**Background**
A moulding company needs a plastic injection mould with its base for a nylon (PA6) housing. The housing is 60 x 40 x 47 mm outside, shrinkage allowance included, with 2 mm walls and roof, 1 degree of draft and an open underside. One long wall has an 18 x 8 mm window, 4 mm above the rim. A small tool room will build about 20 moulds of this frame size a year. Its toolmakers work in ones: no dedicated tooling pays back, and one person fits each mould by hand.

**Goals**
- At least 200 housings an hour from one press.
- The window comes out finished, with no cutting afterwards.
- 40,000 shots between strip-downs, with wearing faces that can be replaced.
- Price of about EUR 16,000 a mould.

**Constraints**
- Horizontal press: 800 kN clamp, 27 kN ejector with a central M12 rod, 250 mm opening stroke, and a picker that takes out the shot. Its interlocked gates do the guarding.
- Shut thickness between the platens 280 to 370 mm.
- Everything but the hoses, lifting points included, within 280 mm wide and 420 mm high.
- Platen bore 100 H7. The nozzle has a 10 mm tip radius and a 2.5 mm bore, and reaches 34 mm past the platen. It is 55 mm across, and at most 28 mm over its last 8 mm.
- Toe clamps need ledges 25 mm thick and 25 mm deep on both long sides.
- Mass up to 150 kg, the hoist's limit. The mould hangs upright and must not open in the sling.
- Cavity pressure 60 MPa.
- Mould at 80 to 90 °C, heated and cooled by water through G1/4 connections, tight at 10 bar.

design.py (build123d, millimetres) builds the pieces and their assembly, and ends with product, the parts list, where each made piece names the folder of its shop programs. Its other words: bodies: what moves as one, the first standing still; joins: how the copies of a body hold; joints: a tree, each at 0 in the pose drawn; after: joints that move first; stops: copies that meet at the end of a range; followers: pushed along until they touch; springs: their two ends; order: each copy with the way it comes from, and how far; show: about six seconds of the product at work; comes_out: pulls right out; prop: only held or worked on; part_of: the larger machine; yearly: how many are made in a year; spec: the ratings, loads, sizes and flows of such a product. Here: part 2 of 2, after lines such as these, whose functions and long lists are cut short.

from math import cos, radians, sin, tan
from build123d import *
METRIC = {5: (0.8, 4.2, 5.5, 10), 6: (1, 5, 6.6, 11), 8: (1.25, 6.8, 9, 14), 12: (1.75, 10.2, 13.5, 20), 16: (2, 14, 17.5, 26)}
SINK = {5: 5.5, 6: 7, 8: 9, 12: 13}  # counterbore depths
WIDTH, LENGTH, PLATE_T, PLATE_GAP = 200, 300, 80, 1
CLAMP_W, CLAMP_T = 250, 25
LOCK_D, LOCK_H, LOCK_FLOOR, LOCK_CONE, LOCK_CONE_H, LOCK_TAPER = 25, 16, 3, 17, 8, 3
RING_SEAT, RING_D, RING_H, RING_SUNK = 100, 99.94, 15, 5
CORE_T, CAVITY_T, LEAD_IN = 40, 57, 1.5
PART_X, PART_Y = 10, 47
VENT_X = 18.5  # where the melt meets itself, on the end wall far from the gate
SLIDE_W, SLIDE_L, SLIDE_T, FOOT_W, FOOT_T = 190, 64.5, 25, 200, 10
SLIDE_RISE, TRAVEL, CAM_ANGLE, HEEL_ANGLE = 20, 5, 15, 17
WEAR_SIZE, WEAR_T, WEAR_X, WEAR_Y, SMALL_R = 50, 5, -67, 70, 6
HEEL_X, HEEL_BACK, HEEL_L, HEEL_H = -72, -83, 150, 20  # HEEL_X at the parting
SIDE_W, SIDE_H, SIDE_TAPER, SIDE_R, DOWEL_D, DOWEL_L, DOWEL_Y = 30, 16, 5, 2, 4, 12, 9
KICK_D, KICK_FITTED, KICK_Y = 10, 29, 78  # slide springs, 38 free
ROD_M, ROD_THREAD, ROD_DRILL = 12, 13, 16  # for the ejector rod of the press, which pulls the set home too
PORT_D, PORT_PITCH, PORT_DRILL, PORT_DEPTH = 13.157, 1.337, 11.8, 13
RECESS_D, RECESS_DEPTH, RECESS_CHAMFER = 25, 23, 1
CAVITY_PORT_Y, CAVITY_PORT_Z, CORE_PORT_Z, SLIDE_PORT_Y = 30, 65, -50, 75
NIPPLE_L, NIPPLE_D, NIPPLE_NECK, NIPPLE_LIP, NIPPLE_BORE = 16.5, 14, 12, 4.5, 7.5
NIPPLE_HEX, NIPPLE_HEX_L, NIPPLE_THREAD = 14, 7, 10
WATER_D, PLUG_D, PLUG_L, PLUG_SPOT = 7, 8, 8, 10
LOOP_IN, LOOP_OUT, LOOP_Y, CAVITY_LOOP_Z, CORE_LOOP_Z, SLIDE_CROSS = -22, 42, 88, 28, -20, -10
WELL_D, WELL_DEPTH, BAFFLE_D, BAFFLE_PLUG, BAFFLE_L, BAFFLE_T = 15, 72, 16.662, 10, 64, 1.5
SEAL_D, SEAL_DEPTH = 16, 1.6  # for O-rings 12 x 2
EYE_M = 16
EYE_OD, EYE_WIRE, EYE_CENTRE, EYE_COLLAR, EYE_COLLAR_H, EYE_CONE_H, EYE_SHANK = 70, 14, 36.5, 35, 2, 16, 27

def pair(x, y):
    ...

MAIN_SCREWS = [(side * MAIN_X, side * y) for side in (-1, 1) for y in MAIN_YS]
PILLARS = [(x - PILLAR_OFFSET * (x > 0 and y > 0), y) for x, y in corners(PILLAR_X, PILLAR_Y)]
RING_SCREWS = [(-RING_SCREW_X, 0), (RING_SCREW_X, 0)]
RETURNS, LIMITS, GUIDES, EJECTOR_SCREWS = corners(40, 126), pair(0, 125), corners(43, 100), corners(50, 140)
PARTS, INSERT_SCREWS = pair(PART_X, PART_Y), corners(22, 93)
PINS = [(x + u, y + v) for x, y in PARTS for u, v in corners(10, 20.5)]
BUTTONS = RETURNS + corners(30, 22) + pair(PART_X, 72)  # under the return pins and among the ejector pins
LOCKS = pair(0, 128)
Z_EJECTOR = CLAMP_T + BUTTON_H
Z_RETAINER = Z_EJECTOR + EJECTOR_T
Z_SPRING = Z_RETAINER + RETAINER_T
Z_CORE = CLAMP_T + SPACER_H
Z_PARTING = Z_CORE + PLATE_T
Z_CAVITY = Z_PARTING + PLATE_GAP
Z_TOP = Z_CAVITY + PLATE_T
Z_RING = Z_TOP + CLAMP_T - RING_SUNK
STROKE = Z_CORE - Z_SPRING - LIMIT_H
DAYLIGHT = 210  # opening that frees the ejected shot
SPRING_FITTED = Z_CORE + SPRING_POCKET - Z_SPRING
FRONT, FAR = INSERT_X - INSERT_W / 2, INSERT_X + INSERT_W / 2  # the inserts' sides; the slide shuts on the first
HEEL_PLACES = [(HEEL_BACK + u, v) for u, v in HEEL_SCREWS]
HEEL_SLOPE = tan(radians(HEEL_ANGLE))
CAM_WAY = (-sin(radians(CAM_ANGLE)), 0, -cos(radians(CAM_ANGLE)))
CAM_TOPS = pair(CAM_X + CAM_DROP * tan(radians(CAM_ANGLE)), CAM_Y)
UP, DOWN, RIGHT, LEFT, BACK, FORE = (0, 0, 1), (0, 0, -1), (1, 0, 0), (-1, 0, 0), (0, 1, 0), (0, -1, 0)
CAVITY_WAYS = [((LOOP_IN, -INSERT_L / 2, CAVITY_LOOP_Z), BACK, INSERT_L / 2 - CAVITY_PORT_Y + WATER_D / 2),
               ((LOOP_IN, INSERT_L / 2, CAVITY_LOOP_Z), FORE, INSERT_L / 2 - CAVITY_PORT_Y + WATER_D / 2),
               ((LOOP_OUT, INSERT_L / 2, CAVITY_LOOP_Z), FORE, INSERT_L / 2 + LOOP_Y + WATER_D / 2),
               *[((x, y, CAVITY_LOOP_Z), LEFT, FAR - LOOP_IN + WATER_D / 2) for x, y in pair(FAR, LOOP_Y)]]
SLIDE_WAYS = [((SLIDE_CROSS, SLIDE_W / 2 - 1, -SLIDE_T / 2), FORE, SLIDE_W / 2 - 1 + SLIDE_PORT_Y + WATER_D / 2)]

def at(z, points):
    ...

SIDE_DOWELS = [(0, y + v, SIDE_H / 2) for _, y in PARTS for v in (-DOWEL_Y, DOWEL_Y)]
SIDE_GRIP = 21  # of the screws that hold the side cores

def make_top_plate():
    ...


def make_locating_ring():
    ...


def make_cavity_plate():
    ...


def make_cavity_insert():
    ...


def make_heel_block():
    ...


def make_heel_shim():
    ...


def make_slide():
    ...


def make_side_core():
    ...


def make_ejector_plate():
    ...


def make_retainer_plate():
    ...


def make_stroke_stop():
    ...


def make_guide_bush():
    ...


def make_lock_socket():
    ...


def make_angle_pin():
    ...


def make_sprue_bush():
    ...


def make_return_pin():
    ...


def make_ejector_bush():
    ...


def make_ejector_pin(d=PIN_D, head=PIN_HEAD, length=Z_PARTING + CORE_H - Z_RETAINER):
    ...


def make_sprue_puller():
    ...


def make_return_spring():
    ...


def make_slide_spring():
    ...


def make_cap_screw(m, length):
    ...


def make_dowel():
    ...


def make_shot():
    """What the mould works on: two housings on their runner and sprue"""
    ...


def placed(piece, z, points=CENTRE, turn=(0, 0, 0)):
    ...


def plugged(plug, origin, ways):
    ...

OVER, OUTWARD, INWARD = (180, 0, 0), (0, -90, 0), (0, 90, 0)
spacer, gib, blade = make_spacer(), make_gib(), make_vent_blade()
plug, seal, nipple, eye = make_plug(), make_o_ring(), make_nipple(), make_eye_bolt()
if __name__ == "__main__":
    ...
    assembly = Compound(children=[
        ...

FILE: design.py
        *placed(make_slide_spring(), Z_PARTING - SLIDE_T / 2, pair(FRONT, KICK_Y), INWARD),  # Slide spring
        *placed(make_return_spring(), Z_SPRING, RETURNS),  # Return spring

        Location((FRONT, 0, Z_PARTING)) * make_slide(),  # Slide-1
        *placed(make_side_core(), Z_PARTING, pair(FRONT, PART_Y)),  # Side core
        *placed(make_cap_screw(6, 30), Z_PARTING + SIDE_H / 2, pair(FRONT - SIDE_GRIP, PART_Y), OUTWARD),  # Side core screw
        *placed(make_dowel(), Z_PARTING + SIDE_H / 2, [(FRONT - DOWEL_L / 2, y) for _, y, _ in SIDE_DOWELS], INWARD),  # Dowel
        *plugged(plug, (FRONT, 0, Z_PARTING), SLIDE_WAYS),  # Water plug
        *placed(nipple, Z_PARTING - SLIDE_T / 2, pair(FRONT - SLIDE_L, SLIDE_PORT_Y), OUTWARD),  # Water nipple

        *placed(make_ejector_plate(), Z_EJECTOR),  # Ejector plate
        *placed(make_retainer_plate(), Z_RETAINER),  # Retainer plate
        *placed(make_cap_screw(8, 20), Z_EJECTOR + SINK[8], EJECTOR_SCREWS, OVER),  # Ejector screw
        *placed(make_ejector_bush(), Z_RETAINER, GUIDES),  # Ejector bush
        *placed(make_return_pin(), Z_RETAINER, RETURNS),  # Return pin
        *placed(make_ejector_pin(), Z_RETAINER, PINS),  # Ejector pin
        *placed(make_sprue_puller(), Z_RETAINER),  # Sprue puller
        *placed(make_stroke_stop(), Z_SPRING, LIMITS),  # Stroke stop
        *placed(make_cap_screw(8, 35), Z_EJECTOR + SINK[8], LIMITS, OVER),  # Stroke stop screw
        *placed(make_shot(), Z_PARTING),  # Shot

        *placed(make_cavity_plate(), Z_CAVITY),  # Cavity plate
        *placed(make_guide_bush(), Z_TOP, PILLARS, OVER),  # Guide bush
        *placed(make_cavity_insert(), Z_PARTING),  # Cavity insert
        Location((VENT_X, PART_Y, Z_PARTING)) * blade,  # Vent blade-1
        Location((VENT_X, -PART_Y, Z_PARTING), (0, 0, 180)) * blade,  # Vent blade-2
        *placed(make_lock_socket(), Z_PARTING, LOCKS),  # Lock socket
        *placed(make_cap_screw(5, 10), Z_CAVITY + LOCK_H - LOCK_FLOOR, LOCKS, OVER),  # Lock screw
        *placed(make_cap_screw(8, 25), Z_TOP - SINK[8], INSERT_SCREWS),  # Cavity screw
        *plugged(plug, (0, 0, Z_PARTING), CAVITY_WAYS),  # Water plug
        *placed(seal, Z_PARTING + CAVITY_T + SEAL_DEPTH / 2, pair(LOOP_IN, CAVITY_PORT_Y)),  # O-ring
        *placed(nipple, Z_CAVITY + CAVITY_PORT_Z, pair(RECESS_DEPTH - WIDTH / 2, CAVITY_PORT_Y), OUTWARD),  # Water nipple
        Location((0, -LENGTH / 2, Z_CAVITY + PLATE_T / 2), (90, 0, 0)) * eye,  # Eye bolt-2
        *placed(make_angle_pin(), Z_TOP, CAM_TOPS, (0, 180 + CAM_ANGLE, 0)),  # Angle pin
        Location((HEEL_BACK, 0, Z_CAVITY)) * make_heel_block(),  # Heel block-1
        Location((HEEL_BACK, 0, Z_CAVITY + HEEL_H)) * make_heel_shim(),  # Heel shim-1
        *placed(make_cap_screw(6, 60), Z_TOP - SINK[6], HEEL_PLACES),  # Heel screw
        *placed(make_top_plate(), Z_TOP),  # Top plate
        *placed(make_cap_screw(12, 30), Z_TOP + CLAMP_T - SINK[12], MAIN_SCREWS),  # Top screw
        *placed(make_sprue_bush(), Z_PARTING),  # Sprue bush
        *placed(make_locating_ring(), Z_RING),  # Locating ring
        *placed(make_cap_screw(6, 16), Z_RING + RING_H - SINK[6], RING_SCREWS),  # Ring screw
    ])


def copies(name, last=1, first=1):
    return [f"{name}-{n}" for n in range(first, last + 1)]


def put(names, way, travel):
    return {"put": names, "from": way, "travel": travel}


def threaded(d, pitch, length, **form):
    return [{"male": True, "d": d, "pitch": pitch, **form, "from": [0, 0, 0], "to": [0, 0, length]}]


def water(x, y, z):
    return {"of": "water", "bar": 10, "in": [x - NIPPLE_L + 2, -y, z], "out": [x - NIPPLE_L + 2, y, z], "bore": 6}


MADE = {
    ("steel C45", "polished steel"): ["Top plate", "Locating ring", "Cavity plate", "Core plate", "Spacer", "Bottom plate", "Support pillar",
                                      "Rest button", "Ejector plate", "Retainer plate", "Stroke stop", "Heel shim"],
    ("tool steel P20", "polished steel"): ["Cavity insert", "Core insert", "Vent blade", "Slide"],  # the slide is nitrided
    ("tool steel H13", "polished steel"): ["Side core", "Heel block"],
    ("tool steel O1", "polished steel"): ["Gib", "Centre key"],
    ("bronze CuAl10", "bronze"): ["Wear plate"],
    ("mild steel S235", "#c01c24 paint"): ["Transport strap"],
}
STANDARDS = {  # finished parts from a maker of mould standards: name, material, grams
    "Guide pillar": ("mould guide pillar 20 x 150, head 25 x 8, grease grooves, 60 HRC, ground", "bearing steel 100Cr6", 378),
    "Guide bush": ("mould guide bush 20 x 30 x 79, head 35 x 8, 60 HRC, ground", "bearing steel 100Cr6", 258),
    "Angle pin": ("mould angle pin 12 x 92, head 17, 60 HRC, ground", "bearing steel 100Cr6", 88),
    "Return pin": ("mould return pin 14 x 176, head 19 x 8, 60 HRC, ground", "bearing steel 100Cr6", 220),
    "Ejector guide": ("ejector guide pin 12 x 155, head 16 x 5, 60 HRC, ground", "bearing steel 100Cr6", 140),
    "Sprue bush": ("sprue bush 20 x 75, head 38 x 10, seat R11, inlet 3, taper 3 degrees, 50 HRC", "tool steel H13", 235),
    "Lock pin": ("round taper lock 25, 3 degrees, male half, 58 HRC, ground", "tool steel D2", 60),
    "Lock socket": ("round taper lock 25, 3 degrees, female half, 58 HRC, ground", "tool steel D2", 45),
}
# Class 12.9; those of the slide, its guides and stops, the heel and the ejector set go in with threadlocker
CAP_SCREWS = {"Long screw": "M12x150", "Top screw": "M12x30", "Support screw": "M8x25", "Core screw": "M8x40", "Cavity screw": "M8x25",
              "Ejector screw": "M8x20", "Stroke stop screw": "M8x35", "Gib screw": "M6x16", "Ring screw": "M6x16", "Stop screw": "M6x8",
              "Side core screw": "M6x30", "Heel screw": "M6x60", "Key screw": "M5x10", "Lock screw": "M5x10", "Strap screw": "M8x16"}

product = {
    "name": "Two-plate injection mould with side slide",
    "yearly": 20,
    "part_of": "injection moulding machine",
    "pieces": {
        **{name: {"folder": name.lower().replace(" ", "_"), "material": material, "finish": finish}
           for (material, finish), names in MADE.items() for name in names},
        **{name: {"bought": f"ISO4762 {size}"} for name, size in CAP_SCREWS.items()},
        **{name: {"bought": sold_as, "material": material, "finish": "polished steel", "grams": grams}
           for name, (sold_as, material, grams) in STANDARDS.items()},
        "Ejector bush": {"bought": "ejector guide bush 12 x 18 x 33, collar 22 x 5, bronze with graphite plugs", "material": "bronze CuAl10",
                         "finish": "bronze", "grams": 39},  # the plugs are left out
        "Wear plate screw": {"bought": "ISO10642 M5x12"},
        "Dowel": {"bought": "ISO2338 4x12"},
        "O-ring": {"bought": "ORING 12x2", "material": "rubber FKM"},
        "Ejector pin": {"bought": "ejector pin ISO 6751, 8 x 220, nitrided", "material": "tool steel H13", "finish": "steel", "grams": 90},
        "Sprue puller": {"bought": "sprue puller pin, Z hook, keyed head, 8 x 169, nitrided", "material": "tool steel H13", "finish": "steel", "grams": 70},
        "Return spring": {"bought": "die spring JIS B5012 lightest duty 30 x 15, hole 32, rod 14, 150 long, 9.4 N/mm", "material": "spring steel",
                          "finish": "#b8a818 paint", "grams": 205},
        "Slide spring": {"bought": "die spring medium duty, hole 10, rod 5, 38 long, 11.9 N/mm", "material": "spring steel",
                         "finish": "blue paint", "grams": 7},
        "Water nipple": {"bought": "mould cooling quick-coupling nipple R1/4, 16 bar", "material": "aluminium 6061-T6", "finish": "#1c8cc8 paint",
                         "grams": 7, "threads": threaded(PORT_D, PORT_PITCH, -NIPPLE_THREAD, taper="1:16")},
        "Water plug": {"bought": "taper screw plug DIN906 M8x1, brass, hexagon socket 4", "material": "brass C360", "finish": "brass",
                       "grams": 2.5, "threads": threaded(PLUG_D, 1, PLUG_L, taper="1:16")},  # taper threads take sealant, and are drawn parallel
        "Baffle": {"bought": "mould cooling baffle on a taper plug R3/8, 64 long, hexagon socket 8", "material": "brass C360", "finish": "brass",
                   "grams": 26, "threads": threaded(BAFFLE_D, PORT_PITCH, BAFFLE_PLUG, taper="1:16")},  # tightened until its blade stands across the flow
        "Eye bolt": {"bought": "lifting eye bolt M16, wide eye, 700 kg", "material": "forged steel C15E", "finish": "#c01c24 paint",
                     "grams": 330, "threads": threaded(EYE_M, METRIC[EYE_M][0], -EYE_SHANK)},
        "Shot": {"prop": True, "material": "PA6", "finish": "#ece4cc plastic", "grams": 47},
    },
    "bodies": {
        "core half": ["Bottom plate-1"],
        "cavity half": ["Cavity plate-1", "Cavity insert-1", "Heel block-1", "Top plate-1", "Sprue bush-1", "Locating ring-1", "Eye bolt-2",
                        *copies("Guide bush", 4), *copies("Cavity screw", 4), *copies("Water plug", 9, 5), *copies("O-ring", 4, 3),
                        *copies("Water nipple", 6, 5), *copies("Angle pin", 2), *copies("Heel screw", 2), *copies("Top screw", 6),
                        *copies("Ring screw", 2), *copies("Vent blade", 2), *copies("Lock socket", 2), *copies("Lock screw", 4, 3), "Heel shim-1"],
        "slide": ["Slide-1", "Water plug-4", *copies("Side core", 2), *copies("Side core screw", 2), *copies("Dowel", 4),
                  *copies("Water nipple", 4, 3)],
        # The shot only rides on the pins until a picker takes it
        "ejector set": ["Ejector plate-1", "Retainer plate-1", "Sprue puller-1", "Shot-1", *copies("Ejector screw", 4), *copies("Ejector bush", 4),
                        *copies("Return pin", 4), *copies("Ejector pin", 8), *copies("Stroke stop", 2), *copies("Stroke stop screw", 2)],
    },
    "joins": [[copy, plate, "press"] for name, count, plate in (
        ("Guide pillar", 4, "Core plate-1"), ("Guide bush", 4, "Cavity plate-1"), ("Angle pin", 2, "Cavity plate-1"),
        ("Ejector guide", 4, "Bottom plate-1"), ("Rest button", len(BUTTONS), "Bottom plate-1"), ("Ejector bush", 4, "Ejector plate-1"),
        ("Dowel", 4, "Slide-1")) for copy in copies(name, count)],  # the dowels are m6 in H7, drawn at nominal size
    "joints": [
        {"name": "open", "type": "slide", "on": "core half", "moves": "cavity half", "at": [*PILLARS[0], Z_CAVITY], "axis": UP,
         "range": [0, DAYLIGHT], "comes_out": True},  # beyond the pillars, the tie bars of the press guide it
        {"name": "pull", "type": "slide", "on": "core half", "moves": "slide", "at": [WEAR_X, 0, Z_PARTING - SLIDE_T], "axis": LEFT,
         "range": [0, TRAVEL]},
        {"name": "eject", "type": "slide", "on": "core half", "moves": "ejector set", "at": [*GUIDES[0], Z_RETAINER], "axis": UP,
         "range": [0, STROKE], "after": {"open": DAYLIGHT}},  # the control of the press keeps this order
    ],
    # The angle pins lead the outer millimetre, and cam the slide out if it sticks
    "followers": [{"joint": "pull", "between": ["Slide-1", "Heel block-1"], "toward": 1}],
    "stops": [
        {"joint": "open", "at": 0, "between": ["Cavity insert-1", "Core insert-1"]},
        {"joint": "pull", "at": 0, "between": ["Slide-1", "Core insert-1"]},
        {"joint": "pull", "at": TRAVEL, "between": ["Slide-1", "Stop screw-1"]},
        {"joint": "eject", "at": 0, "between": ["Ejector plate-1", "Rest button-1"]},
        {"joint": "eject", "at": STROKE, "between": ["Stroke stop-1", "Core plate-1"]},
    ],
    "springs": [
        *[{"copy": copy, "from": ["ejector set", [x, y, Z_SPRING]], "to": ["core half", [x, y, Z_SPRING + SPRING_FITTED]]}
          for copy, (x, y) in zip(copies("Return spring", 4), RETURNS)],
        *[{"copy": copy, "from": ["slide", [x, y, z]], "to": ["core half", [x + KICK_FITTED, y, z]]}
          for copy, (x, y, z) in zip(copies("Slide spring", 2), at(Z_PARTING - SLIDE_T / 2, pair(FRONT, KICK_Y)))],
    ],
    "order": [
        {"put": ["Core plate-1"]},
        put(copies("Guide pillar", 4), DOWN, 160),
        put(copies("O-ring", 2), UP, 120),
        {"group": "core", "steps": [
            {"put": ["Core insert-1"]}, put(["Water plug-1"], BACK, 15), put(copies("Water plug", 3, 2), RIGHT, 15),
            put(copies("Baffle", 2), DOWN, 70)]},
        put(["@core"], UP, 120),
        put(copies("Core screw", 4), DOWN, 60),
        put(["Centre key-1", *copies("Wear plate", 2), *copies("Lock pin", 2)], UP, 110),
        put(copies("Key screw", 2) + copies("Wear plate screw", 4) + copies("Lock screw", 2), UP, 120),
        put(copies("Slide spring", 2), LEFT, 100),
        put(["Shot-1"], UP, 80),  # not fitted but moulded, once the tool is in the press
        {"group": "slide", "steps": [
            {"put": ["Slide-1"]}, put(["Water plug-4"], BACK, 20), put(copies("Dowel", 4), RIGHT, 15),
            put(copies("Side core", 2), RIGHT, 15), put(copies("Side core screw", 2), LEFT, 80)]},
        put(["@slide"], LEFT, 100),
        put(copies("Gib", 2), UP, 90),
        put(copies("Gib screw", 4) + copies("Stop screw", 2), UP, 110),
        put(copies("Return spring", 4), DOWN, 70),
        put(["Retainer plate-1"], DOWN, 20),
        put(["Sprue puller-1", *copies("Return pin", 4), *copies("Ejector pin", 8)], DOWN, 230),
        {"group": "ejector plate", "steps": [{"put": ["Ejector plate-1"]}, put(copies("Ejector bush", 4), UP, 25)]},
        put(["@ejector plate"], DOWN, 25),
        put(copies("Ejector screw", 4), DOWN, 40),
        put(["Stroke stop-1"], FORE, 45), put(["Stroke stop-2"], BACK, 45),
        put(copies("Stroke stop screw", 2), DOWN, 55),
        put(copies("Spacer", 2), DOWN, 130),
        {"group": "bottom", "steps": [
            {"put": ["Bottom plate-1"]}, put(copies("Ejector guide", 4), DOWN, 160),
            put(copies("Rest button", len(BUTTONS)) + copies("Support pillar", 2), UP, 150), put(copies("Support screw", 2), DOWN, 40)]},
        put(["@bottom"], DOWN, 140),
        put(copies("Long screw", 6), DOWN, 170),
        {"group": "cavity", "steps": [
            {"put": ["Cavity insert-1"]}, put(["Water plug-5"], FORE, 15), put(copies("Water plug", 7, 6), BACK, 15),
            put(copies("Water plug", 9, 8), RIGHT, 15), put(copies("Vent blade", 2), UP, 65)]},
        {"group": "fixed half", "steps": [
            {"put": ["Cavity plate-1"]}, put(copies("Guide bush", 4), UP, 85), put(copies("O-ring", 4, 3), DOWN, 65),
            put(["@cavity"], DOWN, 65), put(copies("Cavity screw", 4), UP, 40),
            put(["Heel shim-1", *copies("Lock socket", 2)], DOWN, 30), put(copies("Lock screw", 4, 3), DOWN, 30),
            put(["Heel block-1"], DOWN, 30), put(copies("Heel screw", 2), UP, 75)]},
        put(["@fixed half"], UP, 120),
        put(copies("Angle pin", 2), [-c for c in CAM_WAY], 100),
        put(["Sprue bush-1"], UP, 90), put(["Top plate-1"], UP, 40), put(["Locating ring-1"], UP, 40),
        put(copies("Top screw", 6), UP, 50), put(copies("Ring screw", 2), UP, 30),
        put(["Transport strap-1"], RIGHT, 35), put(copies("Strap screw", 2), RIGHT, 45),
        put(copies("Water nipple", 6), LEFT, 65),
        put(copies("Eye bolt", 2), FORE, 35),
    ],
    "show": [{"move": {"open": 25}, "seconds": 2}, {"move": {"open": DAYLIGHT}, "seconds": 2}, {"move": {"eject": STROKE}, "seconds": 2}],
    "spec": {
        "size": [CLAMP_W, LENGTH + EYE_CENTRE + EYE_OD / 2, Z_RING + RING_H], "grams": 135000,
        "mates": [["Locating ring-1", "mould ring 100"], ["Ejector plate-1", f"M{ROD_M}"]],
        "work": [{"drive": "open", "by": "fluid", "out": "pull", "travel": TRAVEL},
                 {"drive": "eject", "by": "fluid", "out": "eject", "travel": STROKE, "newtons": 6000, "rated": 27000}],  # the return springs take 2.3 kN of it
        # 60 MPa of melt on the side cores, the clamping force of the press, and the mould's weight
        "loads": [{"on": "Heel block-1", "newtons": 38000, "way": LEFT, "at": [HEEL_X + HEEL_H / 2 * HEEL_SLOPE, 0, Z_PARTING + HEEL_H / 2]},
                  {"on": "Core insert-1", "newtons": 800000, "way": DOWN, "at": [PART_X, 0, Z_PARTING]},
                  {"on": "Eye bolt-1", "newtons": 1400, "way": FORE, "at": [0, -LENGTH / 2 - EYE_CENTRE - EYE_OD / 2 + EYE_WIRE, Z_CORE + PLATE_T / 2]}],
        "flows": [water(RECESS_DEPTH - WIDTH / 2, CAVITY_PORT_Y, Z_CAVITY + CAVITY_PORT_Z),
                  water(RECESS_DEPTH - WIDTH / 2, PART_Y, Z_PARTING + CORE_PORT_Z),
                  water(FRONT - SLIDE_L, SLIDE_PORT_Y, Z_PARTING - SLIDE_T / 2)],
    },
}
